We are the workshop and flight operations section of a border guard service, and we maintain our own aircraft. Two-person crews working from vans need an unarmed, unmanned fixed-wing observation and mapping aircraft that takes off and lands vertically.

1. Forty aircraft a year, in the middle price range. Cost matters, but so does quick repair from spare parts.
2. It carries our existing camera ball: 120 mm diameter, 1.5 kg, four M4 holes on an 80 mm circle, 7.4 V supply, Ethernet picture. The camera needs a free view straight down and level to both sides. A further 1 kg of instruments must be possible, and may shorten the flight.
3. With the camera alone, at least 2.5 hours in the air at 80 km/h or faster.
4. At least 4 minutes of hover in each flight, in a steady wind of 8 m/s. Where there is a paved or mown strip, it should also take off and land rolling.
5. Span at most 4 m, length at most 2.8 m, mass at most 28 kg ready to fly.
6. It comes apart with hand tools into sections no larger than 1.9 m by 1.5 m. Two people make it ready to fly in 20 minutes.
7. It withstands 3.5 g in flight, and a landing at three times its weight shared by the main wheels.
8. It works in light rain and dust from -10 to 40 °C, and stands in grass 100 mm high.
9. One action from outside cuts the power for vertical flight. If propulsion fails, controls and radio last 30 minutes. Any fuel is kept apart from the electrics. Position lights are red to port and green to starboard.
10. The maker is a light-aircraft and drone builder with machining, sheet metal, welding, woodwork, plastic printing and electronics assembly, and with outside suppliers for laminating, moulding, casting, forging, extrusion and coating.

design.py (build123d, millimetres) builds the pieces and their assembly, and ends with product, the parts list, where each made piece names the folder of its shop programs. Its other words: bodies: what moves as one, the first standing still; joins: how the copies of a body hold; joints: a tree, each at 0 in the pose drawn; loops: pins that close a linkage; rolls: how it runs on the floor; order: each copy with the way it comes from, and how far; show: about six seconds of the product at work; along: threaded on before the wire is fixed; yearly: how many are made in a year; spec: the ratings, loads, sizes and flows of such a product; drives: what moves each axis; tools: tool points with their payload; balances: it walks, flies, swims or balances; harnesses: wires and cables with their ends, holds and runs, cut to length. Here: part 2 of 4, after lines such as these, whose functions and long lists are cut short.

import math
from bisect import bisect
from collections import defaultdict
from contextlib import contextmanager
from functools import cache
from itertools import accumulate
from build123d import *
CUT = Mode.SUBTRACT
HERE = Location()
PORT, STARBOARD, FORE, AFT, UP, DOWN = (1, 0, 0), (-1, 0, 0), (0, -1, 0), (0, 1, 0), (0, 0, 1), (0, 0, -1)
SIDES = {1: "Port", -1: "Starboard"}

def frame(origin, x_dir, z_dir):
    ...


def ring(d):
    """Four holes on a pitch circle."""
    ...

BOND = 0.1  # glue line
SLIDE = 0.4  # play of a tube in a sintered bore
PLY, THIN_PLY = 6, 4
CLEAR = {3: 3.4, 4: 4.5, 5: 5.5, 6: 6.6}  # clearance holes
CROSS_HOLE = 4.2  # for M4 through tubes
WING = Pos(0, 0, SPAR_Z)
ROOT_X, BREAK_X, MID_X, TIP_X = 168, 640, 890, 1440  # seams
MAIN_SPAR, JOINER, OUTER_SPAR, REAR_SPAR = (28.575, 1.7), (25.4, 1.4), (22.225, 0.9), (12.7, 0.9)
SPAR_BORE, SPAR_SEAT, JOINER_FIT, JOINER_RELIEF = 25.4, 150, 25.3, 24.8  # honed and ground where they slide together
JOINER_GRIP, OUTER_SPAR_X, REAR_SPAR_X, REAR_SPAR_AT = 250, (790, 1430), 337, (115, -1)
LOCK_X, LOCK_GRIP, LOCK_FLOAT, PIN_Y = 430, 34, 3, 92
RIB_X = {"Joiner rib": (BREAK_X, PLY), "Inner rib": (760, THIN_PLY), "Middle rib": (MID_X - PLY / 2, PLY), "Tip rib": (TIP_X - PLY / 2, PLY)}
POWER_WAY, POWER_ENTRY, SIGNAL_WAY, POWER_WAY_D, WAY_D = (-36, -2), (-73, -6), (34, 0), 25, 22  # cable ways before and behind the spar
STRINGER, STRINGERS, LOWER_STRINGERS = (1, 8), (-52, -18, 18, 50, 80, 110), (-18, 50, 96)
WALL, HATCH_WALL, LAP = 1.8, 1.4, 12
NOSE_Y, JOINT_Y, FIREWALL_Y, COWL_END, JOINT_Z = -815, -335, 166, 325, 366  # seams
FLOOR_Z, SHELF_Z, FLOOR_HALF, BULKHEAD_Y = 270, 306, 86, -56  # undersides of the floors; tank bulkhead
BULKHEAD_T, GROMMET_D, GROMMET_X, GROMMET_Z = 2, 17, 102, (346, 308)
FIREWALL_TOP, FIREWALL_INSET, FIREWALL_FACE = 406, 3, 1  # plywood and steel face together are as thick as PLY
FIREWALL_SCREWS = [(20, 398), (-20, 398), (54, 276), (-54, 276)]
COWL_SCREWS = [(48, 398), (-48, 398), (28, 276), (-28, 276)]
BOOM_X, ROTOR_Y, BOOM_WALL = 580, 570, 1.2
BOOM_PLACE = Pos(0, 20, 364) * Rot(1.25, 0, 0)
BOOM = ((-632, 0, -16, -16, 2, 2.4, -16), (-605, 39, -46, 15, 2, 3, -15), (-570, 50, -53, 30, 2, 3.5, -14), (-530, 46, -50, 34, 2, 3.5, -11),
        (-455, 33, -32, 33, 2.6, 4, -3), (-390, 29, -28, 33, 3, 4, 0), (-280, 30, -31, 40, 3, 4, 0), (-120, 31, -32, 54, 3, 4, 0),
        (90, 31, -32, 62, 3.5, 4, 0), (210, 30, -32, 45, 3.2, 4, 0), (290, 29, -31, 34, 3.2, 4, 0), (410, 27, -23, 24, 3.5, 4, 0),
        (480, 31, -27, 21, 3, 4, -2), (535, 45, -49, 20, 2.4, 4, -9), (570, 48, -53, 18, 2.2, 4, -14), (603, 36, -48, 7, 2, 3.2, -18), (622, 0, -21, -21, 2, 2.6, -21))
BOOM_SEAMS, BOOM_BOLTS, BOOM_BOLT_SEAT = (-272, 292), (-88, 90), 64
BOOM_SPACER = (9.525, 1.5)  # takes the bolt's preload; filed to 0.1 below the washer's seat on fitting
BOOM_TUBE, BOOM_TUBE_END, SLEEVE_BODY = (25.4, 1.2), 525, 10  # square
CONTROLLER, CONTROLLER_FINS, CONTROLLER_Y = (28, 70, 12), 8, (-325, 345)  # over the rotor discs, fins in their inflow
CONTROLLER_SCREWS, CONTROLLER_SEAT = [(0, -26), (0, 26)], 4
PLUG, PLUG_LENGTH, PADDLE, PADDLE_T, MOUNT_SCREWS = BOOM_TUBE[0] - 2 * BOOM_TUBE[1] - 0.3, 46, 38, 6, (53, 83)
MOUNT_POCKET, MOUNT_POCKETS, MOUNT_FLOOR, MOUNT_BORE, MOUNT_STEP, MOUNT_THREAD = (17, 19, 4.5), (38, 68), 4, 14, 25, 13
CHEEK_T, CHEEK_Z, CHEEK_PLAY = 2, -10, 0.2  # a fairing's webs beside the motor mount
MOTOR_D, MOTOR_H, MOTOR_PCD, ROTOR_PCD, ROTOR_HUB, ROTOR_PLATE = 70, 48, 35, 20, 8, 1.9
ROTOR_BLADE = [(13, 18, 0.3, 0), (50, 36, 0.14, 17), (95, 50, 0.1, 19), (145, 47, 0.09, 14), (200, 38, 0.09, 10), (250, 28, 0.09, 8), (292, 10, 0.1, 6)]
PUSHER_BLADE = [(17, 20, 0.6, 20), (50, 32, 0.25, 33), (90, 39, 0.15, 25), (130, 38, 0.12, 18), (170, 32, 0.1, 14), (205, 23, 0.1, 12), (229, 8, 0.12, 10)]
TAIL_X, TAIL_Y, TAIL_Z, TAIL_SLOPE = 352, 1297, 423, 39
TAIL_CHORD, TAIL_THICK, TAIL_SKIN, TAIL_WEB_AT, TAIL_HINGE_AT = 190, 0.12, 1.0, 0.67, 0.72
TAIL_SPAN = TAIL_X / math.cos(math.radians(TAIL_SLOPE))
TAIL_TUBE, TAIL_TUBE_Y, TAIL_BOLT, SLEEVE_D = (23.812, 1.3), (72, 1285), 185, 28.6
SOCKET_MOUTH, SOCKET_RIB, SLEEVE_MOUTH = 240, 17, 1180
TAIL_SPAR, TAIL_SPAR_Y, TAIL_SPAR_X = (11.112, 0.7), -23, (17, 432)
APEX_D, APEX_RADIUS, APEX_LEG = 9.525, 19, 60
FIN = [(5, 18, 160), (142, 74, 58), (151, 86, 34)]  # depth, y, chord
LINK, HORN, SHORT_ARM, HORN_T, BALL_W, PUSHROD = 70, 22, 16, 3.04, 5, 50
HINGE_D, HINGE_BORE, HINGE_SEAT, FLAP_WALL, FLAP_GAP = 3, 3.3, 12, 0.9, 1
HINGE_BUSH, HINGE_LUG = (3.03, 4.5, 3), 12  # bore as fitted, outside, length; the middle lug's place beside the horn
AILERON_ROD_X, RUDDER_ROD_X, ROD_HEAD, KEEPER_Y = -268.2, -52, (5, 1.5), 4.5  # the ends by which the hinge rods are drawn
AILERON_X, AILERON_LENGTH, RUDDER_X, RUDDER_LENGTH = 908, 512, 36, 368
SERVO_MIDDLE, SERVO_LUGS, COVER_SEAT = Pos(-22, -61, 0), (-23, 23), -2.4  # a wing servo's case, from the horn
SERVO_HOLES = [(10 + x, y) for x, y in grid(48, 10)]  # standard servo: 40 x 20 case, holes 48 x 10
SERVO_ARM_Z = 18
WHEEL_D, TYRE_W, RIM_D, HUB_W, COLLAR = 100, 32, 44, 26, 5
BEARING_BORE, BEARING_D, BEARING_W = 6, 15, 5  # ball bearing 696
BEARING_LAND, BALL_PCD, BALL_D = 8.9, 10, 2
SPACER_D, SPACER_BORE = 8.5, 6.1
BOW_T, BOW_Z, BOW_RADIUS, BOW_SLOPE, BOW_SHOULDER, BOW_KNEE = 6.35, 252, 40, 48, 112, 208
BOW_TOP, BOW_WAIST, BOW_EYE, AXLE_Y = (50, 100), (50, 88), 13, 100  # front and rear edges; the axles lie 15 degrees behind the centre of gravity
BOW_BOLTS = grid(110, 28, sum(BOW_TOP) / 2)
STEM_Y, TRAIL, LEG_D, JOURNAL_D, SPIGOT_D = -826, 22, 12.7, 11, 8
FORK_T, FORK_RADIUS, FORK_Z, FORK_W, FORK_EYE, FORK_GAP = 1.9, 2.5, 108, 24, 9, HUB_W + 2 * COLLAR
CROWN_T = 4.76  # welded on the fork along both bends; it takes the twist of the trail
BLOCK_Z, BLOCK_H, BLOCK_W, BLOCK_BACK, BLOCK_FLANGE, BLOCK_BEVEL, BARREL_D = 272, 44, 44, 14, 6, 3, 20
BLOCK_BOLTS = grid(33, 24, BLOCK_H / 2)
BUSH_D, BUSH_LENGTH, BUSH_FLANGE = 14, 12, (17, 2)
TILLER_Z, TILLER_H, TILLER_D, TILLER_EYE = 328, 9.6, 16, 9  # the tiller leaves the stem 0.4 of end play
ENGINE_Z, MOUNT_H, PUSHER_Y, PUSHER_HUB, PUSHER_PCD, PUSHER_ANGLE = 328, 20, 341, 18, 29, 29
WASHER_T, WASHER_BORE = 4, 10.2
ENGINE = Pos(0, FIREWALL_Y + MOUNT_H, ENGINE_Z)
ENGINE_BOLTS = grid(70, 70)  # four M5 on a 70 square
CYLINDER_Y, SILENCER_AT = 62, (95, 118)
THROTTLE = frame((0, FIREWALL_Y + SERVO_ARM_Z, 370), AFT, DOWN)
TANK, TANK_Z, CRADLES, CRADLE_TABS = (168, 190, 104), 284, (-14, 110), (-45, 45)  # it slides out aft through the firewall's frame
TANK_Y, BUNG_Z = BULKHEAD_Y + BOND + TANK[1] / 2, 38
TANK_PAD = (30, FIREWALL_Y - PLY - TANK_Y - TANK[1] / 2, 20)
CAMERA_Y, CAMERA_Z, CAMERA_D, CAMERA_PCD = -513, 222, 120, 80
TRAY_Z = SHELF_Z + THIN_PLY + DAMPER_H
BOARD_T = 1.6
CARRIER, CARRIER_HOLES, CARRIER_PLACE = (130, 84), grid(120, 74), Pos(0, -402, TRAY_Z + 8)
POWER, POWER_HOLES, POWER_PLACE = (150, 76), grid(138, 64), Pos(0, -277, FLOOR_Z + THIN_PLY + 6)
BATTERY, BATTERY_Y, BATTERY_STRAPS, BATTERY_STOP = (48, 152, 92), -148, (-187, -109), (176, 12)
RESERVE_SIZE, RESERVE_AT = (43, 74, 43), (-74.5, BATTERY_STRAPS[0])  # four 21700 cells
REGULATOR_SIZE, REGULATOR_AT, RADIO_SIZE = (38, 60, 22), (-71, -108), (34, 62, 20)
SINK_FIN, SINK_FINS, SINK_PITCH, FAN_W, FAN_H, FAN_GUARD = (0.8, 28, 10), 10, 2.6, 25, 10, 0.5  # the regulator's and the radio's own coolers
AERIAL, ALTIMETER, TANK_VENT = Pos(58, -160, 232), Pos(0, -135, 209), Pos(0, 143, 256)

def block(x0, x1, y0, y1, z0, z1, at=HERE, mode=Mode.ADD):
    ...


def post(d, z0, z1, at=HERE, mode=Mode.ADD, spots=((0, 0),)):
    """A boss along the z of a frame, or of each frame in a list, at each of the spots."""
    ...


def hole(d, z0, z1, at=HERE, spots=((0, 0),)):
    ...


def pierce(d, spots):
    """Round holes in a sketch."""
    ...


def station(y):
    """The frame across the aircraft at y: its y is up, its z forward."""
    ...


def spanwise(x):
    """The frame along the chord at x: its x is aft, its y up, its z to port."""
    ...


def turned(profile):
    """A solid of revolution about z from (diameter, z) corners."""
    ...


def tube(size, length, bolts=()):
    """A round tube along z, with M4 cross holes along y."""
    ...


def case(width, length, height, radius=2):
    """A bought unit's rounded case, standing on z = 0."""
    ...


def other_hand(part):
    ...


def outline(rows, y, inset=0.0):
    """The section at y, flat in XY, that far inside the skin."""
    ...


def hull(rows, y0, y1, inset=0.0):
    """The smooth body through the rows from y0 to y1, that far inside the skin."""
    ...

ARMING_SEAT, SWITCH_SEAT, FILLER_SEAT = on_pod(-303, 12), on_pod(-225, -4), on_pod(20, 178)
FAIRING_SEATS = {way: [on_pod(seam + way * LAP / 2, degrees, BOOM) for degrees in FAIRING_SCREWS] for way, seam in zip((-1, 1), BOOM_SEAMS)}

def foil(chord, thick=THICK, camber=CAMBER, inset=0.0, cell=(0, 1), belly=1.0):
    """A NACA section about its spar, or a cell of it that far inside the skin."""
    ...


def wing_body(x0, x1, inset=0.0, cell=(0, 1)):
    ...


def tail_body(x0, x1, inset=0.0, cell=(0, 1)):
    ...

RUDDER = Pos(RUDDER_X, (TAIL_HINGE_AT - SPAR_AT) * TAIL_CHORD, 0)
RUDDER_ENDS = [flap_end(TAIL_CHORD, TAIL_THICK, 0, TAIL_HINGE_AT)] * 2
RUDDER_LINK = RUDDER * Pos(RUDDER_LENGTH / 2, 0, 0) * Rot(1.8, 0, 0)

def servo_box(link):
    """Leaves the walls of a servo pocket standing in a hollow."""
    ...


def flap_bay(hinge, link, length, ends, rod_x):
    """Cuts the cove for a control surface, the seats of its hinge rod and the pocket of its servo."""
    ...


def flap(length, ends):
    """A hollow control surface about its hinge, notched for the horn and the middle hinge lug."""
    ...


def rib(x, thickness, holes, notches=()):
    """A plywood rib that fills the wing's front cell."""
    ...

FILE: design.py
def make_root_rib():
    return rib(ROOT_X, PLY, [(MAIN_SPAR[0] + 2 * BOND, (0, 0)), (REAR_SPAR[0] + 2 * BOND, REAR_SPAR_AT), (6.2, (PIN_Y, 0)),
                             (POWER_WAY_D, POWER_WAY), (WAY_D, SIGNAL_WAY), (20, (66, 0)), (14, (-66, -5))])


def make_joiner_rib():
    return rib(*RIB_X["Joiner rib"], [(JOINER[0] + 2 * BOND, (0, 0)), (6.2, (PIN_Y, 0)), (WAY_D, POWER_WAY), (WAY_D, SIGNAL_WAY), (20, (66, 0)), (14, (-66, -5))])


def make_inner_rib():
    return rib(*RIB_X["Inner rib"], [(JOINER[0] + 2 * BOND, (0, 0)), (WAY_D, POWER_WAY), (WAY_D, SIGNAL_WAY), (20, (66, 0)), (16, (98, 0))], STRINGERS)


def make_middle_rib():
    return rib(*RIB_X["Middle rib"], [(JOINER[0] + 2 * BOND, (0, 0)), (20, POWER_WAY), (20, (30, 0)), (18, (62, 0)), (14, (92, 0))], STRINGERS)


def make_tip_rib():
    return rib(*RIB_X["Tip rib"], [(14, (-28, -2)), (16, (0, 0)), (16, (24, 0)), (12, (56, 0))])


MAIN_SPAR_HOLES, JOINER_HOLES = (BREAK_X - LOCK_X, BREAK_X + LOCK_X), (LOCK_X - BREAK_X + JOINER_GRIP,)
SPAR_SEATS = ((0, SPAR_SEAT), (2 * BREAK_X - SPAR_SEAT, 2 * BREAK_X))
JOINER_NOSE = [(JOINER_RELIEF - 0.3, 0), (JOINER_RELIEF, 2), (JOINER_RELIEF, JOINER_GRIP - SPAR_SEAT + 1), (JOINER_FIT, JOINER_GRIP - SPAR_SEAT + 4), (JOINER_FIT, JOINER_GRIP + 1)]


def make_main_spar():
    with BuildPart() as spar:
        add(tube(MAIN_SPAR, 2 * BREAK_X, MAIN_SPAR_HOLES))
        for z0, z1 in SPAR_SEATS:
            hole(SPAR_BORE, z0, z1)
    return spar.part


def make_rear_spar():
    return tube(REAR_SPAR, 2 * REAR_SPAR_X)


def make_wing_joiner():
    with BuildPart() as joiner:
        add(tube(JOINER, 2 * JOINER_GRIP + PLY, JOINER_HOLES))
        add(turned([*JOINER_NOSE, (30, JOINER_NOSE[-1][1]), (30, 0)]), mode=CUT)
    return joiner.part


def make_outer_spar():
    return tube(OUTER_SPAR, OUTER_SPAR_X[1] - OUTER_SPAR_X[0])


def plain_rod(d, length):
    with BuildPart() as rod:
        post(d, 0, length)
        chamfer(rod.edges().filter_by(GeomType.CIRCLE), 0.4)
    return rod.part


def make_aileron_rod():
    return plain_rod(HINGE_D, AILERON_LENGTH + HINGE_SEAT - AILERON_ROD_X)


def make_ruddervator_rod():
    length, (head, height) = RUDDER_LENGTH + HINGE_SEAT - RUDDER_ROD_X, ROD_HEAD
    return turned([(0, 0), (head, 0), (head, height), (HINGE_D, height), (HINGE_D, length - 0.25), (HINGE_D - 0.5, length), (0, length)])


def make_pushrod():
    return plain_rod(3, PUSHROD)


def lever(big, small, length):
    """A lever's outline: two circles on x, joined by their tangents."""
    lean = math.degrees(math.acos((big - small) / 2 / length))
    a, b = Vector(big / 2, 0).rotate(Axis.Z, lean), Vector(length, 0) + Vector(small / 2, 0).rotate(Axis.Z, lean)
    with BuildSketch() as face:
        with BuildLine():
            ThreePointArc(a, (-big / 2, 0), (a.X, -a.Y))
            Line((a.X, -a.Y), (b.X, -b.Y))
            ThreePointArc((b.X, -b.Y), (length + small / 2, 0), b)
            Line(b, a)
        make_face()
    return face.sketch


def make_horn():
    with BuildPart() as horn:
        with BuildSketch() as face:
            Polygon((-4.6, 4.8), (-4.6, -2.5), (-1, -7.5), (-6, -HORN - 4.8), (4, -HORN - 4.8), (14, -4), (14, 2.8), align=None)
            fillet(face.vertices(), 3)
            pierce(HINGE_BUSH[1], [(0, 0)])
            pierce(3, [(0, -HORN)])
        extrude(amount=HORN_T)
    return horn.part


def make_servo_cover():
    lugs = [(0, y) for y in SERVO_LUGS]
    with BuildPart() as cover:
        with BuildSketch(Plane.XY.offset(-8.7)):
            RectangleRounded(35, 56, 1.5)
            with Locations((-22.5, 0)):
                RectangleRounded(16, 17, 1.5)
        extrude(amount=1.1)
        post(8.4, -8, -1.25, spots=lugs)
        hole(6, -9, COVER_SEAT, spots=lugs)
        hole(3.2, -9, 0, spots=lugs)
    return cover.part


# ---------------------------------------------------------------- tail
@cache
def make_starboard_tail_panel():
    upright = Rot(0, TAIL_SLOPE, 0)
    sleeve = upright * frame((0, -TAIL_Y, 0), STARBOARD, AFT)
    mouth, bore, keeper = SLEEVE_MOUTH, TAIL_TUBE[0] + SLIDE, RUDDER * spanwise(RUDDER_ROD_X)
    with BuildPart() as room:
        add(tail_body(15, TAIL_SPAN + 15, TAIL_SKIN, (0, TAIL_WEB_AT)))
        servo_box(RUDDER_LINK)
        block(14, 28, TAIL_SPAR_Y - 9, TAIL_SPAR_Y + 9, -20, 20, mode=CUT)
        for x in (130, 290, 420):  # ribs
            block(x, x + 2, -70, 90, -20, 20, mode=CUT)
    with BuildPart() as panel:
        add(tail_body(0, TAIL_SPAN + 14))
        add(room.part, mode=CUT)
        split(bisect_by=Plane(Pos(TAIL_SPAN, 0, 0) * upright * spanwise(0)), keep=Keep.BOTTOM)
        add(sleeve * turned([(0, mouth), (SLEEVE_D - 1.5, mouth), (SLEEVE_D, mouth + 10), (SLEEVE_D, 1390), (20, 1425), (8, 1446), (0, 1448)]))
        add(sleeve * turned([(0, mouth), (bore + 1, mouth), (bore, mouth + 0.5), (bore, TAIL_TUBE_Y[1]), (19, TAIL_TUBE_Y[1]), (19, 1400), (0, 1430)]), mode=CUT)
        with BuildSketch(keeper):  # boss for the hinge rod's head and the screw that keeps it
            SlotCenterPoint((KEEPER_Y / 2, 0), (KEEPER_Y, 0), 8.5)
        extrude(amount=10.5)
        block(-5, ROD_HEAD[0] / 2 + 0.1, -2.7, 2.7, -1, ROD_HEAD[1], keeper, CUT)
        hole(2.3, -1, 11, keeper, [(KEEPER_Y, 0)])
        block(0, 18, -8, 40, -6, 6, mode=CUT)  # the servo lead turns into the tube here
        hole(TAIL_SPAR[0] + SLIDE, TAIL_SPAR_X[0], TAIL_SPAN, spanwise(0), [(TAIL_SPAR_Y, 0)])
        for x in (130, 290, 420):
            hole(14, x - 1, x + 3, spanwise(0), [(19, 0), (42, 0)])
        flap_bay(RUDDER, RUDDER_LINK, RUDDER_LENGTH, RUDDER_ENDS, RUDDER_ROD_X)
    return panel.part


def make_port_tail_panel():
    return other_hand(make_starboard_tail_panel())


def make_ruddervator():
    return flap(RUDDER_LENGTH, RUDDER_ENDS)


def make_fin():
    def blade(rows, inset=0.0, cell=(0, 1)):
        return Solid.make_loft([frame((0, y, -depth), AFT, DOWN) * foil(chord, 0.09, 0, inset, cell) for depth, y, chord in rows], ruled=True)

    with BuildPart() as fin:
        add(blade(FIN))
        with BuildSketch(station(72)):  # saddle
            Circle(SLEEVE_D / 2 + 1.3)
            Polygon((0, 0), (-30, -22), (30, -22), align=None, mode=Mode.INTERSECT)
        extrude(amount=107, dir=FORE)
        add(blade(FIN[:2], TAIL_SKIN, (0.1, 0.65)), mode=CUT)
        add(frame((0, -TAIL_Y, 0), UP, AFT) * turned([(0, 1200), (SLEEVE_D + BOND, 1200), (SLEEVE_D + BOND, 1390), (20 + BOND, 1425), (20, 1440), (0, 1440)]), mode=CUT)
    return fin.part


TAIL_TUBE_HOLES = [TAIL_BOLT - TAIL_TUBE_Y[0]]


def make_tail_tube():
    return tube(TAIL_TUBE, TAIL_TUBE_Y[1] - TAIL_TUBE_Y[0], TAIL_TUBE_HOLES)


def make_tail_spar():
    return tube(TAIL_SPAR, TAIL_SPAR_X[1] - TAIL_SPAR_X[0])


APEX_END = Vector(-APEX_LEG - APEX_RADIUS * math.tan(math.radians(TAIL_SLOPE)), 0, 0).rotate(Axis.Y, -TAIL_SLOPE)


def make_apex_joiner():
    with BuildPart() as joiner:
        with BuildLine(Plane.XZ):
            FilletPolyline((APEX_END.X, APEX_END.Z), (0, 0), (-APEX_END.X, APEX_END.Z), radius=APEX_RADIUS)
        with BuildSketch(Plane(APEX_END, z_dir=-APEX_END)):
            Circle(APEX_D / 2)
        sweep()
    return joiner.part


# ---------------------------------------------------------------- lift booms
def tube_way():
    half = BOOM_TUBE[0] / 2 + BOND
    block(-half, half, -BOOM_TUBE_END, BOOM_TUBE_END, -half, half, mode=CUT)


def make_boom_saddle():
    front, back = BOOM_SEAMS
    with BuildPart() as room:
        add(hull(BOOM, front + 3, back - 3, BOOM_WALL))
        for y in BOOM_BOLTS:  # webs and pillars that bear on the wing
            block(-40, 40, y - 1.5, y + 1.5, -40, 80, mode=CUT)
            hole(18, 0, 80, Pos(0, y))
        block(-40, 40, 176, 200, 42, 80, mode=CUT)  # backs the skin where it runs out under the wing
    with BuildPart() as saddle:
        add(hull(BOOM, front, back))
        for seam, end in ((front, front - LAP), (back, back + LAP)):  # spigots
            add(hull(BOOM, min(seam - 1, end), max(seam + 1, end), BOOM_WALL + 1.5 * BOND))
            extrude(station(seam) * Face(outline(BOOM, end, 2.2 * BOOM_WALL)), LAP + 1, FORE, both=True, mode=CUT)
        add(room.part, mode=CUT)
        add(BOOM_PLACE.inverse() * WING * wing_body(-50, 50), mode=CUT)
        tube_way()
        with BuildSketch(station(BOOM_BOLTS[1] + 3)):  # wire way beside and under the tube
            with Locations((0, -5)):
                RectangleRounded(55.5, 34, 5)
        extrude(amount=BOOM_BOLTS[1] - BOOM_BOLTS[0] + 6, mode=CUT)
        for y in BOOM_BOLTS:
            hole(BOOM_SPACER[0] + SLIDE, 0, 80, Pos(0, y))
            hole(16, -40, 0, Pos(0, y))
        for seats in FAIRING_SEATS.values():
            post(7, -10, -2.1, seats)
            hole(2.3, -11, 0, seats)
    return saddle.part


def boom_end(way):
    """The fairing over the front (-1) or rear (1) motor."""
    tip, seam = (BOOM[0][0], BOOM_SEAMS[0]) if way < 0 else (BOOM[-1][0], BOOM_SEAMS[1])
    motor, web, controller = Pos(0, way * ROTOR_Y), way * 465, CONTROLLER_Y[way > 0]
    with BuildPart() as room:
        add(hull(BOOM, *sorted((tip - way * 3, seam - way)), BOOM_WALL))
        for z0, z1 in ((10, 60), (-60, -10)):  # pads that bear on the tube
            for x in (-8, 8):
                block(x - 2, x + 2, web - 3, web + 3, z0, z1, mode=CUT)
        for side in SIDES:  # cheeks that bear on the mount's sides and keep the fairing off the bell
            block(side * (PADDLE / 2 + CHEEK_PLAY), side * 60, -CHEEK_T / 2, CHEEK_T / 2, CHEEK_Z, 60, motor, CUT)
    with BuildPart() as fairing:
        add(hull(BOOM, *sorted((tip - way * 0.1, seam))))
        add(room.part, mode=CUT)
        tube_way()
        hole(MOTOR_D + 6, -70, -24, motor)
        hole(8, 0, 60, motor, ring(MOTOR_PCD))  # cooling inlets over the motor screws
        hole(8, 0, 60, motor, [(0, -way * y) for y in MOUNT_SCREWS])  # a key reaches the mount's screws
        # The rotor draws air in above the controller and out round its fins
        with BuildSketch(Pos(0, controller, 15)):
            with GridLocations(0, 12, 1, 5):
                SlotOverall(28, 4)
        extrude(amount=40, mode=CUT)
        with BuildSketch(Pos(0, seam, -15)):
            RectangleRounded(CONTROLLER[0] + 5, 2 * abs(controller - seam) + CONTROLLER[1] + 60, 8)
        extrude(amount=-30, mode=CUT)
        hole(3.2, -3, 1, FAIRING_SEATS[way])
        hole(6, -0.2, 2, FAIRING_SEATS[way])
    return fairing.part


def make_boom_nose():
    return boom_end(-1)


def make_boom_tail():
    return boom_end(1)


CONTROLLER_HOLES = [(x, y0 + y) for y0 in CONTROLLER_Y for x, y in CONTROLLER_SCREWS]


def make_boom_tube():
    side, wall = BOOM_TUBE
    with BuildPart() as beam:
        with BuildSketch(Plane.XZ):
            Rectangle(side, side)
            Rectangle(side - 2 * wall, side - 2 * wall, mode=CUT)
        extrude(amount=BOOM_TUBE_END, both=True)
        hole(SLEEVE_BODY + BOND, -side, side, spots=[(0, y) for y in BOOM_BOLTS])
        hole(CROSS_HOLE, 0, side, spots=[(0, way * (ROTOR_Y - y)) for way in (-1, 1) for y in MOUNT_SCREWS])
        hole(2.3, -side, 0, spots=CONTROLLER_HOLES)
    return beam.part


CRUSH_SLEEVE = [(15, -2), (15, 0), (SLEEVE_BODY, 0), (SLEEVE_BODY, BOOM_TUBE[0] - 0.5), (SLEEVE_BODY - 1, BOOM_TUBE[0])]


def make_crush_sleeve():
    return turned([(6, -2), *CRUSH_SLEEVE, (6, BOOM_TUBE[0])])


def make_boom_spacer():
    return tube(BOOM_SPACER, BOOM_BOLT_SEAT - BOOM_TUBE[0] / 2)


MOUNT_NECK = ROTOR_Y - BOOM_TUBE_END


def mount_plan():
    """The motor mount from above: the paddle's shoulders stop 3 short of the tube's end."""
    with BuildSketch() as plan:
        half = [(PADDLE / 2, -PADDLE / 2), (PADDLE / 2, PADDLE / 2), (PLUG / 2, MOUNT_NECK - 3), (PLUG / 2, MOUNT_NECK + PLUG_LENGTH)]
        Polygon(*half, *[(-x, y) for x, y in half[::-1]], align=None)
        fillet(plan.vertices().filter_by_position(Axis.Y, 0, MOUNT_NECK), 10)
        fillet(plan.vertices().group_by(Axis.Y)[0], 7)
        fillet(plan.vertices().group_by(Axis.Y)[-1], 2)
    return plan.sketch


def make_motor_mount():
    with BuildPart() as mount:
        extrude(mount_plan(), PLUG)
        block(-PADDLE, PADDLE, -PADDLE, MOUNT_STEP, PADDLE_T, PLUG, mode=CUT)
        with BuildSketch(Plane.XY.offset(MOUNT_FLOOR)):
            with Locations(*[(0, y) for y in MOUNT_POCKETS]):
                RectangleRounded(*MOUNT_POCKET)
        extrude(amount=PLUG, mode=CUT)
        hole(CLEAR[4], 0, PLUG, spots=ring(MOTOR_PCD))  # lift motor: four M4 on a 35 circle
        hole(MOUNT_BORE, 0, PLUG)
        hole(3.3, 0, PLUG, spots=[(0, y) for y in MOUNT_SCREWS])
        hole(4, PLUG - MOUNT_THREAD, PLUG, spots=[(0, y) for y in MOUNT_SCREWS])
    return mount.part


def make_rotor_plate():
    with BuildPart() as plate:
        with BuildSketch():
            Circle(16)
            pierce(CLEAR[3], ring(ROTOR_PCD))
            pierce(8, [(0, 0)])
        extrude(amount=ROTOR_PLATE)
    return plate.part


# ---------------------------------------------------------------- landing gear
# The straight lengths of the bow's top (from the middle), its slant and its shin (to the axle)
BOW_BENDS = (BOW_SLOPE, 90 - BOW_SLOPE)
BOW_SETBACK = [(BOW_RADIUS + BOW_T / 2) * math.tan(math.radians(angle / 2)) for angle in BOW_BENDS]
BOW_FLATS = (BOW_SHOULDER - BOW_SETBACK[0], (BOW_KNEE - BOW_SHOULDER) / math.cos(math.radians(BOW_SLOPE)) - sum(BOW_SETBACK),
             BOW_Z - BOW_T / 2 - (BOW_KNEE - BOW_SHOULDER) * math.tan(math.radians(BOW_SLOPE)) - BOW_SETBACK[1] - WHEEL_D / 2)


def leg_end(edges, length, centre, radius):
    """A flat leg along x that narrows from its edges to a round eye for an axle."""
    with BuildSketch() as face:
        Polygon((0, edges[0]), (length, centre - radius), (length, centre + radius), (0, edges[1]), align=None)
        with Locations((length, centre)):
            Circle(radius)
        pierce(SPACER_BORE, [(length, centre)])
    return face.sketch


def bow_faces():
    """The three flats of half the bow, each from its own start."""
    with BuildSketch() as top:
        Polygon((0, BOW_TOP[0]), (BOW_FLATS[0], BOW_TOP[0]), (BOW_FLATS[0], BOW_TOP[1]), (0, BOW_TOP[1]), align=None)
        pierce(CLEAR[5], BOW_BOLTS[::2])
    with BuildSketch() as slant:
        Polygon((0, BOW_TOP[0]), (BOW_FLATS[1], BOW_WAIST[0]), (BOW_FLATS[1], BOW_WAIST[1]), (0, BOW_TOP[1]), align=None)
    return top.sketch, slant.sketch, leg_end(BOW_WAIST, BOW_FLATS[2], AXLE_Y, BOW_EYE)


def folded(faces, flats, bends, edges, thickness, radius):
    """A strip, the same on both sides of x = 0, whose flats are bent down in turn; the first one's underside lies on z = 0."""
    at = HERE
    with BuildPart() as strip:
        for k, face in enumerate(faces):
            extrude(at * face, thickness)
            if k < len(bends):
                at = at * Pos(flats[k], 0, -radius)
                with BuildSketch(at * spanwise(0)):
                    with Locations((sum(edges[k]) / 2, radius + thickness / 2)):
                        Rectangle(edges[k][1] - edges[k][0], thickness)
                revolve(axis=Axis(at.position, AFT), revolution_arc=bends[k])
                at = at * Rot(0, bends[k], 0) * Pos(0, 0, radius)
        mirror(about=Plane.YZ)
    return strip.part


def bow_strip():
    return bow_faces(), BOW_FLATS, BOW_BENDS, (BOW_TOP, BOW_WAIST), BOW_T, BOW_RADIUS


def make_gear_bow():
    return folded(*bow_strip())


def fork_strip():
    edges, flats = (-FORK_W / 2, FORK_W / 2), (FORK_GAP / 2 - FORK_RADIUS, FORK_Z - FORK_RADIUS - WHEEL_D / 2)
    with BuildSketch() as crown:
        Rectangle(flats[0], FORK_W, align=(Align.MIN, Align.CENTER))
        pierce(SPIGOT_D + 0.2, [(0, 0)])
    return (crown.sketch, leg_end(edges, flats[1], TRAIL, FORK_EYE)), flats, (90,), (edges,), FORK_T, FORK_RADIUS


def make_nose_fork():
    return folded(*fork_strip())


def make_fork_crown():
    with BuildPart() as crown:
        with BuildSketch():
            RectangleRounded(FORK_GAP + 2 * FORK_T, FORK_W, 3)
            pierce(SPIGOT_D + 0.2, [(0, 0)])
        extrude(amount=CROWN_T)
    return crown.part


STEM_SHOULDER, STEM_TOP = BLOCK_Z - BUSH_FLANGE[1] - FORK_Z, TILLER_Z - FORK_Z
STEM = [(SPIGOT_D - 0.8, 0), (SPIGOT_D, 0.4), (SPIGOT_D, FORK_T + CROWN_T), (LEG_D, FORK_T + CROWN_T), (LEG_D, STEM_SHOULDER),
        (JOURNAL_D - 0.1, STEM_SHOULDER), (JOURNAL_D - 0.1, STEM_TOP - 0.6), (JOURNAL_D - 1.3, STEM_TOP)]


def make_nose_stem():
    with BuildPart() as stem:
        add(turned([(0, 0), *STEM, (0, STEM_TOP)]))
        hole(3, -LEG_D, LEG_D, station(0), [(0, STEM_TOP - TILLER_H / 2)])
    return stem.part


BUSH = [(BUSH_FLANGE[0], -BUSH_FLANGE[1]), (BUSH_FLANGE[0], 0), (BUSH_D + 0.04, 0), (BUSH_D + 0.04, BUSH_LENGTH - 1), (BUSH_D - 0.6, BUSH_LENGTH)]


def make_stem_bush():
    return turned([(JOURNAL_D, 0.5 - BUSH_FLANGE[1]), (JOURNAL_D + 1, -BUSH_FLANGE[1]), *BUSH, (JOURNAL_D + 1, BUSH_LENGTH), (JOURNAL_D, BUSH_LENGTH - 0.5)])


def make_bush_block():
    with BuildPart() as body:
        with BuildSketch() as plan:
            with Locations((0, BLOCK_BACK)):
                Rectangle(BARREL_D, BLOCK_BACK + BARREL_D / 2, align=(Align.CENTER, Align.MAX))
                Rectangle(BLOCK_W, BLOCK_FLANGE, align=(Align.CENTER, Align.MAX))
            chamfer(plan.vertices().group_by(Axis.Y)[0], BLOCK_BEVEL)
        extrude(amount=BLOCK_H)
        hole(BUSH_D, 0, BLOCK_H)
        chamfer(body.edges().filter_by(GeomType.CIRCLE), 0.5)
        hole(CLEAR[4], 0, BLOCK_FLANGE, station(BLOCK_BACK), BLOCK_BOLTS)
    return body.part


def make_tiller():
    with BuildPart() as tiller:
        extrude(lever(TILLER_D, TILLER_EYE, SHORT_ARM), TILLER_H, UP)
        hole(JOURNAL_D, 0, TILLER_H)
        hole(3, 0, TILLER_H, Pos(SHORT_ARM, 0))
        hole(3, -TILLER_D, TILLER_D, station(0), [(0, TILLER_H / 2)])
    return tiller.part


# Half a hub, from its middle out: the rim with its flange, and the bore with its bearing seat
HUB_RIM = [(RIM_D, 0), (RIM_D, HUB_W / 2 - 2), (RIM_D + 5, HUB_W / 2 - 2), (RIM_D + 5, HUB_W / 2 - 0.5), (RIM_D + 4, HUB_W / 2)]
HUB_SEAT = BEARING_D - 0.01  # M7
HUB_BORE = [(HUB_SEAT + 0.8, HUB_W / 2), (HUB_SEAT, HUB_W / 2 - 0.4), (HUB_SEAT, HUB_W / 2 - BEARING_W), (13, HUB_W / 2 - BEARING_W)]
HUB_HOLES, HUB_HOLE_D, HUB_PCD = 6, 9, 30


def make_wheel_hub():
    half = HUB_RIM[1:] + HUB_BORE
    with BuildPart() as hub:
        add(turned(half + [(d, -z) for d, z in half[::-1]]))
        with PolarLocations(HUB_PCD / 2, HUB_HOLES):
            Hole(HUB_HOLE_D / 2)
    return hub.part


def make_bearing_spacer():
    return tube((SPACER_D, (SPACER_D - SPACER_BORE) / 2), HUB_W - 2 * BEARING_W)


def make_axle_collar():
    return tube((SPACER_D, (SPACER_D - SPACER_BORE) / 2), COLLAR)


PROPELLER_WASHER = [(42, 0), (42, WASHER_T - 1), (40, WASHER_T)]


def make_propeller_washer():
    with BuildPart() as washer:
        add(turned([(WASHER_BORE, 0), *PROPELLER_WASHER, (WASHER_BORE, WASHER_T)]))
        hole(CLEAR[4], 0, WASHER_T, spots=ring(PUSHER_PCD))
    return washer.part


# ---------------------------------------------------------------- bought units
def make_tyre():
    with BuildPart() as tyre:
        with BuildSketch(Plane.XZ) as cut:
            half = [(RIM_D / 2 + 0.05, HUB_W / 2 - 2.05), (RIM_D / 2 + 3, HUB_W / 2 - 2.05), (RIM_D / 2 + 8, TYRE_W / 2), (WHEEL_D / 2, TYRE_W / 2)]
            Polygon(*[(r, -z) for r, z in half], *half[::-1], align=None)
            fillet(cut.vertices().group_by(Axis.X)[-1], 13)
        revolve(axis=Axis.Z)
    return tyre.part


def make_inner_ring():
    with BuildPart() as inner:
        add(tube((BEARING_LAND, (BEARING_LAND - BEARING_BORE) / 2), BEARING_W))
        with Locations((0, 0, BEARING_W / 2)):
            Torus(BALL_PCD / 2, BALL_D / 2 + 0.05, mode=CUT)
    return inner.part


def make_outer_ring():
    """The outer ring in one with its seals and its row of balls"""
    with BuildPart() as outer:
        add(tube((BEARING_D, 2.95), BEARING_W))
        with Locations((0, 0, BEARING_W / 2)):
            Torus(BALL_PCD / 2, BALL_D / 2)
    return outer.part


def make_lift_stator():
    with BuildPart() as stator:
        add(turned([(0, 0), (MOTOR_D - 6, 0), (MOTOR_D, -3), (MOTOR_D, -10), (58, -10), (58, -34), (12.1, -34), (12.1, -10), (0, -10)]))
        hole(4, -8, 0, spots=ring(MOTOR_PCD))
    return stator.part


def make_lift_bell():
    with BuildPart() as bell:
        add(turned([(0, -10.1), (12, -10.1), (12, -34.1), (59, -34.1), (59, -11), (MOTOR_D, -11), (MOTOR_D, -37), (60, -41), (32, -43), (32, -MOTOR_H),
                    (7.9, -MOTOR_H), (7.9, -MOTOR_H - 6), (0, -MOTOR_H - 6)]))
        hole(3, -MOTOR_H, 8 - MOTOR_H, spots=ring(ROTOR_PCD))
        with PolarLocations(23, 8):
            Cylinder(4.5, 2 * MOTOR_H, mode=CUT)
    return bell.part


def make_rotor_controller():
    width, length, height = CONTROLLER
    with BuildPart() as controller:
        add(case(*CONTROLLER, 1.5))
        with Locations((0, 0, height + CONTROLLER_FINS / 2)):
            with GridLocations(4.2, 0, 7, 1):
                Box(1.2, length - 4, CONTROLLER_FINS)
        hole(3.2, 0, height, spots=CONTROLLER_SCREWS)
        hole(6.4, CONTROLLER_SEAT, height + CONTROLLER_FINS, spots=CONTROLLER_SCREWS)
    return controller.part

def cooled_case(width, length, height):
    """A bought unit with a heat sink and a guarded fan on its lid."""
    seat = height + SINK_FIN[2]
    with BuildPart() as piece:
        add(case(width, length, height))
        with Locations((0, 0, height + SINK_FIN[2] / 2)):
            with GridLocations(SINK_PITCH, 0, SINK_FINS, 1):
                Box(*SINK_FIN)
        add(Pos(0, 0, seat) * case(FAN_W, FAN_W, FAN_H))
        hole(FAN_W - 1.5, seat, seat + FAN_H)
        post(FAN_W / 2, seat, seat + FAN_H - 1)
        with Locations((0, 0, seat + FAN_H + FAN_GUARD / 2)):
            with GridLocations(SINK_PITCH, 0, SINK_FINS - 2, 1):
                Box(FAN_GUARD, FAN_W, FAN_GUARD)
    return piece.part


def make_pitot_tube():
    with BuildPart() as probe:
        add(turned([(0, -22), (3.2, -22), (3.2, -16), (5, -16), (5, 65), (2.6, 68), (0, 68)]))
        block(0, 9.5, -2.4, 2.4, -16, -11)
        post(3.2, -22, -16, Pos(7, 0))
        hole(2, -22, 68)
        # Static side: four holes, the jacket and its own nipple
        add(turned([(3, -14.5), (4, -14.5), (4, 46), (3, 46)]), mode=CUT)
        hole(0.8, 1.8, 3, [Rot(0, 0, 45 + 90 * k) * spanwise(0) for k in range(4)], [(0, 44)])
        hole(1.6, 1.8, 7, spanwise(0), [(0, -13.5)])
        hole(2, -22, -12.4, Pos(7, 0))
    return probe.part


def blade_section(chord, thick):
    # Back and face of a bought blade
    return Wire([Edge.make_spline([(-0.45 * chord, 0), (-0.07 * chord, share * thick * chord), (0.55 * chord, 0)], parameters=[0, 1, 2]) for share in (0.6, -0.4)])


@cache
def airscrew(rows, hub_d, hub_h, bore, pcd, screw):
    """Two blades on a hub. It thrusts toward +z when it turns clockwise as seen from there."""
    blade = Solid.make_loft([Rot(-pitch, 0, 0) * spanwise(r) * blade_section(chord, thick) for r, chord, thick, pitch in rows])
    with BuildPart() as rotor:
        Cylinder(hub_d / 2, hub_h, rotation=(0, 0, 90))
        with PolarLocations(0, 2):
            add(blade)
        hole(bore, -hub_h, hub_h)
        hole(CLEAR[screw], -hub_h, hub_h, spots=ring(pcd))
    return rotor.part


def make_clockwise_rotor():
    return airscrew(tuple(ROTOR_BLADE), 36, ROTOR_HUB, 8, ROTOR_PCD, 3)


def make_anticlockwise_rotor():
    return other_hand(make_clockwise_rotor())


def make_propeller():
    return airscrew(tuple(PUSHER_BLADE), 44, PUSHER_HUB, 10.1, PUSHER_PCD, 4)


CRANK = frame((0, 0, 0), PORT, AFT)
CRANK_FACE = PUSHER_Y - ENGINE.position.Y
CARBURETTOR_Z = THROTTLE.position.Z - ENGINE_Z


def make_engine():
    with BuildPart() as engine:
        with BuildSketch(CRANK):
            for angle in (45, -45):
                SlotCenterToCenter(math.dist(ENGINE_BOLTS[0], ENGINE_BOLTS[3]), 18, rotation=angle)
            pierce(5, ENGINE_BOLTS)
        extrude(amount=7)
        add(CRANK * turned([(0, 0), (44, 0), (44, 20), (56, 28), (56, 92), (50, 94), (58, 96), (58, 120), (34, 124), (32, CRANK_FACE - 12.1), (15.1, CRANK_FACE - 12.1), (15.1, 90), (0, 90)]))  # crankcase and generator
        for side in SIDES:
            barrel = frame((0, CYLINDER_Y, 0), AFT, (side, 0, 0))
            post(42, 0, 100, barrel)
            for x in range(52, 101, 6):
                post(62, x, x + 2, barrel)
            post(16, 100, 118, barrel)
        block(-13, 13, 6, 36, 18, CARBURETTOR_Z + 11)
        post(10, -1.9, 6, CRANK, spots=[(0, -CARBURETTOR_Z)])
        hole(5.1, -2, 12.1, CRANK, [(0, -CARBURETTOR_Z)])
    return engine.part


def make_silencer():
    with BuildPart() as can:
        Cylinder(17, 76)
        fillet(can.edges().filter_by(GeomType.CIRCLE), 12)
        post(9, 0, 26, CRANK, spots=[(0, 20)])
        hole(7, 18, 26, CRANK, [(0, 20)])
        block(-7, 7, CYLINDER_Y + 31 - SILENCER_AT[1], 0, -10, 10)
    return can.part


def make_crankshaft():
    with BuildPart() as crank:
        add(turned([(0, 90.1), (15, 90.1), (15, CRANK_FACE - 12), (42, CRANK_FACE - 12), (42, CRANK_FACE), (10, CRANK_FACE), (10, CRANK_FACE + 23), (8, CRANK_FACE + 24), (0, CRANK_FACE + 24)]))
        hole(4, CRANK_FACE - 11, CRANK_FACE, spots=ring(PUSHER_PCD))
    return crank.part


def output_arm(radius, shaft):
    """A servo's or the throttle's shaft along x, with an arm that hangs toward -z."""
    with BuildPart() as arm:
        extrude(frame((0, 0, 0), DOWN, STARBOARD) * lever(10, 7, radius), 3, STARBOARD)
        post(5, *shaft, spanwise(0))
        hole(3, -3, 0, spanwise(0), [(0, -radius)])
    return arm.part


def make_wing_servo_arm():
    return output_arm(HORN, (-14, 0))


def make_standard_servo_arm():
    return output_arm(SHORT_ARM, (-14, 0))


def make_throttle_lever():
    return output_arm(SHORT_ARM, (0, 14))


def make_wing_servo():
    with BuildPart() as servo:
        Box(32, 36, 15)
        fillet(servo.edges().filter_by(Axis.X), 1.5)
        Box(10, 54, 2.5)
        hole(3.2, -2, 2, spots=[(0, y) for y in SERVO_LUGS])
        shaft = SERVO_MIDDLE.inverse() * Pos(0, -LINK) * spanwise(0)
        post(10, -6, -3.1, shaft)
        hole(5.1, -14.1, 0, shaft)
    return servo.part


def make_standard_servo():
    with BuildPart() as servo:
        block(-10, 30, -10, 10, -26, 11)
        fillet(servo.edges().filter_by(Axis.Z), 2)
        block(-17.5, 37.5, -9, 9, 0, 2.5)
        post(14, 11, SERVO_ARM_Z - 3.1)
        hole(5.1, SERVO_ARM_Z - 14.1, SERVO_ARM_Z)
        hole(CLEAR[3], 0, 3, spots=SERVO_HOLES)
    return servo.part


def make_link_ball():
    with BuildPart() as ball:
        Sphere(3)
        Cylinder(2.2, BALL_W)
        Box(8, 8, BALL_W, mode=Mode.INTERSECT)
        Hole(1.55)
    return ball.part


def make_link_eye():
    with BuildPart() as eye:
        Cylinder(4.5, 3)
        block(3, 8, -2, 2, -1.4, 1.4)
        post(4.8, 7, 18, spanwise(0))
        Sphere(3.05, mode=CUT)
        hole(3, 8.5, 18, spanwise(0))
    return eye.part


def bobbin(d, height, thread, stud):
    """A rubber mount standing on z = 0, with a stud below and a tapped hole above."""
    return turned([(0, -stud), (thread, -stud), (thread, 0), (d, 0), (d, 2), (0.85 * d, height / 2), (d, height - 2), (d, height), (thread, height), (thread, height - 7), (0, height - 7)])


def make_board_pillar():
    with BuildPart() as pillar:
        with BuildSketch():
            RegularPolygon(2.75, 6, major_radius=False)
        extrude(amount=6)
        post(3, -10, 0)
        hole(3, 1, 6)
    return pillar.part


def make_tank():
    with BuildPart() as tank:
        add(case(*TANK, 20))
        post(34, -4, 0, station(TANK[1] / 2), spots=[(0, BUNG_Z)])  # bung, with the elbows for filler, vent and gauge
        block(-8, 8, TANK[1] / 2, TANK[1] / 2 + 14, BUNG_Z - 8, BUNG_Z + 8)
    return tank.part


def strap(width, height, below, radius):
    """A band 20 wide round a load that stands on z = 0, and under its shelf."""
    with BuildPart() as band:
        with BuildSketch(Plane.XZ):
            for grow, mode in ((1.2, Mode.ADD), (0, CUT)):
                with BuildSketch(mode=mode) as loop:
                    with Locations((0, (height - below) / 2)):
                        Rectangle(width + 2 * grow, height + below + 2 * grow)
                    fillet(loop.vertices().group_by(Axis.Y)[-1], radius + grow)
        extrude(amount=10, both=True)
    return band.part


CAMERA_TOP = TRAY_Z - CAMERA_Z


def make_camera_base():
    with BuildPart() as base:
        add(turned([(0, CAMERA_TOP), (104, CAMERA_TOP), (110, CAMERA_TOP - 3), (110, 70.1), (40.1, 70.1), (40.1, 85.1), (0, 85.1)]))
        hole(4, CAMERA_TOP - 12, CAMERA_TOP, spots=ring(CAMERA_PCD))
    return base.part


def make_camera_yoke():
    radius = CAMERA_D / 2 + 1
    with BuildPart() as yoke:
        with BuildSketch(Plane.XZ):
            with BuildLine():
                CenterArc((0, 0), radius, -90, 90)
                Polyline((radius, 0), (radius, 70), (20, 70), (20, 85), (0, 85), (0, -radius))
            make_face()
        revolve(axis=Axis.Z)
        with BuildPart(mode=CUT):
            Sphere(radius + 0.5)
            block(-70, 70, -70, 70, -70, 36)
            Box(84.2, 200, 200, mode=Mode.INTERSECT)
        hole(20.1, -50.1, 50.1, spanwise(0))
    return yoke.part


LENSES = ((32, -14), (22, 19))  # diameter, x


def make_camera_ball():
    with BuildPart() as ball:
        Sphere(CAMERA_D / 2, rotation=(0, 90, 0))
        Box(84, CAMERA_D + 2, CAMERA_D + 2, mode=Mode.INTERSECT)
        post(20, -50, 50, spanwise(0))
        for d, x in LENSES:
            hole(d, 47, 70, station(0), [(x, 0)])
    return ball.part


def make_light():
    with BuildPart() as light:
        post(12, 4, 10)
        fillet(light.edges().sort_by(Axis.Z)[-1], 5)
        post(8, -5, 4)
    return light.part


def screw(kind, d, length):
    """A cap, button or pan head screw, its head on z = 0."""
    head, height = {"Cap": ({3: 5.5, 4: 7, 6: 10}.get(d), d), "Button": (1.9 * d, 0.55 * d), "Tapping": (5.5, 2.4)}[kind]
    tip, lead = (0.6, 2.3) if kind == "Tapping" else (0.77 * d, 0.12 * d)
    crown = [(head, 0.9 * height), (0.9 * head, height)] if kind == "Cap" else [(head, 0.15 * height), (0.8 * head, 0.68 * height), (0.45 * head, height)]
    with BuildPart() as piece:
        add(turned([(0, -length), (tip, -length), (d, lead - length), (d, 0), (head, 0), *crown, (0, height)]))
        with BuildSketch(Plane.XY.offset(height)):
            if kind == "Tapping":
                Rectangle(3, 0.7)
                Rectangle(0.7, 3)
            else:
                RegularPolygon({"Cap": {3: 2.5, 4: 3, 6: 5}, "Button": {3: 2, 4: 2.5, 5: 3}}[kind][d] / 2, 6, major_radius=False)
        extrude(amount=-0.55 * height, mode=CUT)
    return piece.part


def lock_nut(d):
    flats, body, height = {3: (5.5, 2.4, 4), 4: (7, 3.2, 5), 6: (10, 5.2, 7)}[d]
    with BuildPart() as nut:
        with BuildSketch():
            RegularPolygon(flats / 2, 6, major_radius=False)
        extrude(amount=body)
        post(0.9 * flats, body, height)
        hole(d, 0, height)
    return nut.part


WASHERS = {4: (4.3, 9, 0.8), 5: (5.3, 10, 1), 6: (6.4, 12, 1.6)}


def washer(d):
    bore, outside, thickness = WASHERS[d]
    return tube((outside, (outside - bore) / 2), thickness)


def plain_nut(d, flats, height):
    with BuildPart() as nut:
        with BuildSketch():
            RegularPolygon(flats / 2, 6, major_radius=False)
            Circle(d / 2, mode=CUT)
        extrude(amount=height)
    return nut.part


def make_grommet():
    return turned([(14, -1.5), (21, -1.5), (21, 0), (GROMMET_D - BOND, 0), (GROMMET_D - BOND, BULKHEAD_T), (21, BULKHEAD_T), (21, BULKHEAD_T + 1.5), (14, BULKHEAD_T + 1.5)])


# ---------------------------------------------------------------- places, joins and order of assembly
PLACES, BODIES, JOINS, ORDER = defaultdict(list), defaultdict(list, airframe=[]), [], [[]]
JOINTS, LOOPS, DRIVES = [], [], []
# Every screw in a metal thread without a lock nut goes in with medium threadlocker, which no join names


def xyz(vector):
    return [round(v, 5) for v in Vector(vector)]


def spot(place, x=0, y=0, z=0):
    return xyz((place * Pos(x, y, z)).position)


def toward(place, way=UP):
    return xyz((place * Pos(*way)).position - place.position)


def mirrored(place, across="x"):
    """The place on the other side of the aircraft, for a piece that is symmetric or mirrored across that axis of its own."""
    def image(v, turn=False):
        return Vector(-v.X, v.Y, v.Z) * (-1 if turn else 1)
    return frame(image(place.position), image(place.x_axis.direction, across == "x"), image(place.z_axis.direction, across == "z"))


def as_drawn(place, across="x"):
    return place


def put(piece, place, way=None, travel=40, body="airframe", path=None, too=False, in_place=None, **joins):
    """Adds a copy as the next step, coming from its own z or from way; too: in the step before. Gives the copy's name."""
    PLACES[piece].append(place)
    copy = f"{piece}-{len(PLACES[piece])}"
    BODIES[body].append(copy)
    JOINS.extend([copy, other, how] for how, others in joins.items() for other in ([others] if isinstance(others, str) else others))
    if too:
        ORDER[-1][-1]["put"].append(copy)
    elif not ORDER[-1]:
        ORDER[-1].append({"put": [copy]})
    else:
        move = {"in_place": in_place} if in_place else {"path": path} if path else {"from": list(way or toward(place)), "travel": travel}
        ORDER[-1].append({"put": [copy], **move})
    return copy


@contextmanager
def built_aside(name, way=None, travel=0, path=None):
    ORDER.append([])
    yield
    steps = ORDER.pop()
    ORDER[-1] += [{"group": name, "steps": steps}, {"put": ["@" + name], **({"path": path} if path else {"from": list(way), "travel": travel})}]


def hinge(name, on, place, axis=UP, travel=None):
    JOINTS.append({"name": name, "type": "hinge", "on": on, "moves": name, "at": spot(place), "axis": toward(place, axis), **({"range": list(travel)} if travel else {})})


def drive(joint, fixed, moving, rated, peak, speed):
    DRIVES.append({"joint": joint, "by": [fixed, moving], "rated": rated, "peak": peak, "speed": speed, "brake": False})


OVER = Rot(180, 0, 0)


def bolt(piece, place, grip, d, body="airframe", washer_too=False):
    """A screw along the z of place, and a lock nut under the grip."""
    put(piece, place, travel=grip + 15, body=body)
    under = place * Pos(0, 0, -grip) * OVER
    if washer_too:
        put(f"Washer M{d}", under, travel=15, body=body)
    put(f"Lock nut M{d}", under * Pos(0, 0, WASHERS[d][2] if washer_too else 0), travel=15, body=body)


def pushrod(name, link, radius, hand=as_drawn):
    """The rod and its two ball links between a servo's arm and the lever that it works: a parallelogram. Gives the seat of the lever's screw."""
    body = f"{name} rod"
    eyes = [hand(link * frame((BALL_W / 2, y, -radius), way, PORT), "y") for y, way in ((-LINK, AFT), (0, FORE))]
    with built_aside(body, toward(eyes[0]), 12):
        rod = put("Pushrod", eyes[0] * spanwise((LINK - PUSHROD) / 2), body=body)
        put("Nut M3", eyes[1] * spanwise(18), toward(eyes[1], STARBOARD), body=body)  # locks the length once the neutral is set
        for eye, carrier in zip(eyes, (f"{name} servo", name)):
            put("Link eye", eye, toward(eye, STARBOARD), body=body, **({} if carrier == name else {"glue": rod}))
            put("Link ball", eye, body=carrier, too=True)
    put("Cap screw M3x8", eyes[0] * Pos(0, 0, BALL_W / 2), travel=12, body=f"{name} servo")
    hinge(body, f"{name} servo", eyes[0])
    LOOPS.append({"between": [body, name], "at": spot(eyes[1]), "axis": toward(eyes[1])})
    return eyes[1] * Pos(0, 0, BALL_W / 2)


def standard_servo(name, link, place, plate, grip, travel):
    """Its screws are bonded into the plate as studs, so that it comes off from one side."""
    servo = put("Standard servo", place)
    arm = put("Standard servo arm", link * Pos(0, -LINK), body=f"{name} servo", too=True)
    for x, y in SERVO_HOLES:
        put("Button screw M3x14", place * Pos(x, y, -grip) * OVER, glue=plate)
        put("Lock nut M3", place * Pos(x, y, 2.5) * Rot(0, 0, 30), path=[toward(place, (0, 0, 8)), toward(place, (0, 4 * y, 0)), toward(place, (0, 0, 30))])
    hinge(f"{name} servo", "airframe", link * Pos(0, -LINK), PORT, (-travel, travel))
    hinge(name, "airframe", link, PORT)
    drive(f"{name} servo", servo, arm, 2, 3, 300)


def control_surface(name, piece, rod, rod_x, panel, axis, link, hand, travel):
    """A hinged surface with its horn, bushes, hinge rod, servo, cover and pushrod."""
    lug = hand(link * spanwise(HINGE_LUG - 3), "y")
    put("Hinge bush", lug, path=[toward(lug, (0, 0, -5)), toward(lug, (40, 0, 0))], glue=panel)
    with built_aside(name, toward(hand(axis), AFT), 80):
        surface = put(piece, hand(axis, "z" if piece == "Ruddervator" else "x"), body=name)
        place = hand(link * spanwise(-HORN_T / 2), "z") * Pos(0, 0, -HORN_T / 2)
        with built_aside(f"{name} horn", toward(hand(axis), FORE), 40):
            horn = put("Horn", place, body=name, glue=surface)
            put("Hinge bush", place, body=name, glue=horn)
    pin = hand(axis * spanwise(rod_x), "y")
    put(rod, pin, toward(pin, DOWN), 820)
    middle, below = link * SERVO_MIDDLE, toward(hand(link), DOWN)
    servo = put("Wing servo", hand(middle, "z"), below)
    arm = put("Wing servo arm", hand(link * Pos(0, -LINK), "y"), body=f"{name} servo", too=True)
    put("Servo cover", hand(middle, "y"), below)
    for y in SERVO_LUGS:
        put("Tapping screw 2.9x9.5", hand(middle * Pos(0, y, COVER_SEAT) * OVER))
    hinge(f"{name} servo", "airframe", hand(link * Pos(0, -LINK)), PORT, (-travel, travel))
    hinge(name, "airframe", hand(link), PORT)
    drive(f"{name} servo", servo, arm, 1.5, 2.4, 300)
    put("Cap screw M3x8", pushrod(name, link, HORN, hand), travel=12, body=name)


def wheel(name, place, carrier):
    """A wheel about the z of place, with its two bearings, their spacer and its collars."""
    with built_aside(name, DOWN, 120):
        hub = put("Wheel hub", place, body=name)
        put("Tyre", place, body=name, glue=hub)
        for side in (place, place * OVER):
            seat = side * Pos(0, 0, HUB_W / 2 - BEARING_W)
            put("Outer ring", seat, body=name, press=hub)
            put("Inner ring", seat, body=carrier, too=True)
            if side is place:
                put("Bearing spacer", seat * OVER, body=carrier)
            put("Axle collar", side * Pos(0, 0, HUB_W / 2), body=carrier)
    hinge(name, carrier, Pos(place.position), PORT)


# Centre pod, floors and main gear
centre_pod = put("Centre pod", HERE)
put("Altimeter", ALTIMETER, path=[[0, 0, 100], [0, -300, 0]], glue=centre_pod)
put("Aerial", AERIAL * OVER, glue=centre_pod)
gear_plate = put("Gear plate", Pos(0, 0, FLOOR_Z), travel=130, glue=centre_pod)
for x, y in BOW_BOLTS:
    put("Tee nut", Pos(x, y, FLOOR_Z + PLY), glue=gear_plate)
put("Vent nipple", TANK_VENT, DOWN, glue=centre_pod)
with built_aside("main gear", DOWN, 60):
    put("Gear bow", Pos(0, 0, BOW_Z - BOW_T))
    for side, hand in SIDES.items():
        axle = frame((side * (BOW_KNEE + BOW_T / 2 + COLLAR + HUB_W / 2), AXLE_Y, WHEEL_D / 2), AFT, (side, 0, 0))
        wheel(f"{hand.lower()} wheel", axle, "airframe")
        bolt("Cap screw M6x50", axle * OVER * Pos(0, 0, FORK_GAP / 2 + BOW_T), FORK_GAP + BOW_T, 6)  # class 12.9, head inboard: the plain shank takes the bending
for x, y in BOW_BOLTS:
    put("Button screw M5x30", Pos(x, y, BOW_Z - BOW_T) * OVER)
for y in CRADLES:
    put("Tank cradle", Pos(0, 0, FLOOR_Z + PLY) * station(y + PLY / 2), UP, 120, glue=gear_plate)
for side in SIDES:
    for z in GROMMET_Z:  # filled with fuel-proof sealant once the looms are in
        put("Grommet", Pos(side * GROMMET_X, 0, z) * station(BULKHEAD_Y), travel=15, glue=centre_pod)
DECK_Z = FLOOR_Z + THIN_PLY
RADIO, RESERVE, REGULATOR = Pos(71, -120, DECK_Z), Pos(*RESERVE_AT, DECK_Z), Pos(*REGULATOR_AT, DECK_Z)
with built_aside("battery shelf", path=[[0, 0, 12], [0, -320, 0]]):
    shelf = put("Battery shelf", Pos(0, 0, FLOOR_Z), glue=centre_pod)
    for x, y in POWER_HOLES:
        put("Board pillar", POWER_PLACE * Pos(x, y, -6))
        put("Lock nut M3", POWER_PLACE * Pos(x, y, -6 - THIN_PLY) * OVER)
    put("Power board", POWER_PLACE)
    for x, y in POWER_HOLES:
        put("Button screw M3x6", POWER_PLACE * Pos(x, y, BOARD_T))
    put("Radio", RADIO, glue=shelf)
    put("Regulator", REGULATOR, glue=shelf)
    for stop in (-1, 1):
        put("Battery stop", Pos(0, BATTERY_Y + stop * (BATTERY[1] + BATTERY_STOP[1] + 1) / 2, DECK_Z), glue=shelf)
socket = put("Arming socket", ARMING_SEAT * Pos(0, 0, 0.4), glue=centre_pod)
put("Arming plug", ARMING_SEAT * Pos(0, 0, 2.4), too=True)
put("Ignition switch", SWITCH_SEAT * Pos(0, 0, 0.4), path=[toward(SWITCH_SEAT, (0, 0, -40)), [0, -200, 0]])
put("Switch nut", SWITCH_SEAT * Pos(0, 0, 0.4))
put("Filler valve", FILLER_SEAT * Pos(0, 0, 0.4), glue=centre_pod)
pod_top = put("Pod top", HERE, glue=centre_pod)
for x, z in FIREWALL_SCREWS + COWL_SCREWS:
    put("Insert M4", Pos(x, FIREWALL_Y - PLY, z) * CRANK, press=centre_pod if z < JOINT_Z else pod_top)
TANK_PLACE = Pos(0, TANK_Y, TANK_Z)
put("Tank", TANK_PLACE, AFT, 240)

# Pusher drive, built on its firewall
THROTTLE_SERVO = frame((-LINK, FIREWALL_Y, THROTTLE.position.Z), DOWN, AFT)
IGNITION = Pos(76, FIREWALL_Y, 332) * CRANK
with built_aside("pusher drive", AFT, 120):
    engine = put("Engine", ENGINE)
    crank = put("Crankshaft", ENGINE * CRANK * Rot(0, 0, PUSHER_ANGLE), body="pusher", too=True)
    put("Throttle lever", THROTTLE, body="throttle", too=True)
    for side in SIDES:
        put("Silencer", ENGINE * Pos(side * SILENCER_AT[0], SILENCER_AT[1]), too=True)
    for x, z in ENGINE_BOLTS:
        put("Engine mount", ENGINE * Pos(x, 0, z) * station(0))
    with built_aside("firewall", FORE, 60):
        firewall = put("Firewall", station(FIREWALL_Y - FIREWALL_FACE))
        steel_face = put("Firewall face", station(FIREWALL_Y), AFT, glue=firewall)
        standard_servo("throttle", THROTTLE, THROTTLE_SERVO, firewall, PLY, 38)
        put("Ignition", IGNITION, glue=steel_face)
        put("Tank pad", Pos(0, FIREWALL_Y - PLY - TANK_PAD[1] / 2, TANK_Z + BUNG_Z + 20), FORE, glue=firewall)
    for x, z in ENGINE_BOLTS:
        put("Washer M5", Pos(x, 0, ENGINE_Z + z) * station(FIREWALL_Y - PLY))
        put("Button screw M5x12", Pos(x, 0, ENGINE_Z + z) * station(FIREWALL_Y - PLY - 1))
    put("Cap screw M3x8", pushrod("throttle", THROTTLE, SHORT_ARM), travel=12, body="throttle")
for x, z in FIREWALL_SCREWS:
    put("Button screw M4x12", Pos(x, FIREWALL_Y, z) * CRANK, travel=15)

# Centre wing
main_spar = put("Main spar", WING * spanwise(-BREAK_X), travel=900, glue=pod_top)
rear_spar = put("Rear spar", WING * spanwise(-REAR_SPAR_X) * Pos(*REAR_SPAR_AT), travel=600, glue=pod_top)


def rib_place(side, x, thickness):
    return WING * spanwise(x if side > 0 else -x - thickness)


for side, hand in SIDES.items():
    out = (side, 0, 0)
    root_rib = put("Root rib", rib_place(side, ROOT_X - PLY / 2, PLY), out, 500, glue=[pod_top, main_spar, rear_spar])
    panel = put(f"{hand} centre panel", WING, out, 500, glue=[root_rib, main_spar, rear_spar])
    put("Root rib", rib_place(side, BREAK_X - PLY, PLY), out, glue=[panel, main_spar])

# Front pod, with the nose gear and the avionics
STEERING_SERVO = frame((0, STEM_Y + LINK, SHELF_Z + THIN_PLY), AFT, UP)
SATELLITE, AIRSPEED = Pos(0, -645, SHELF_Z + THIN_PLY), Pos(48, -700, SHELF_Z + THIN_PLY)
AUTOPILOT = CARRIER_PLACE * Pos(0, 0, BOARD_T)
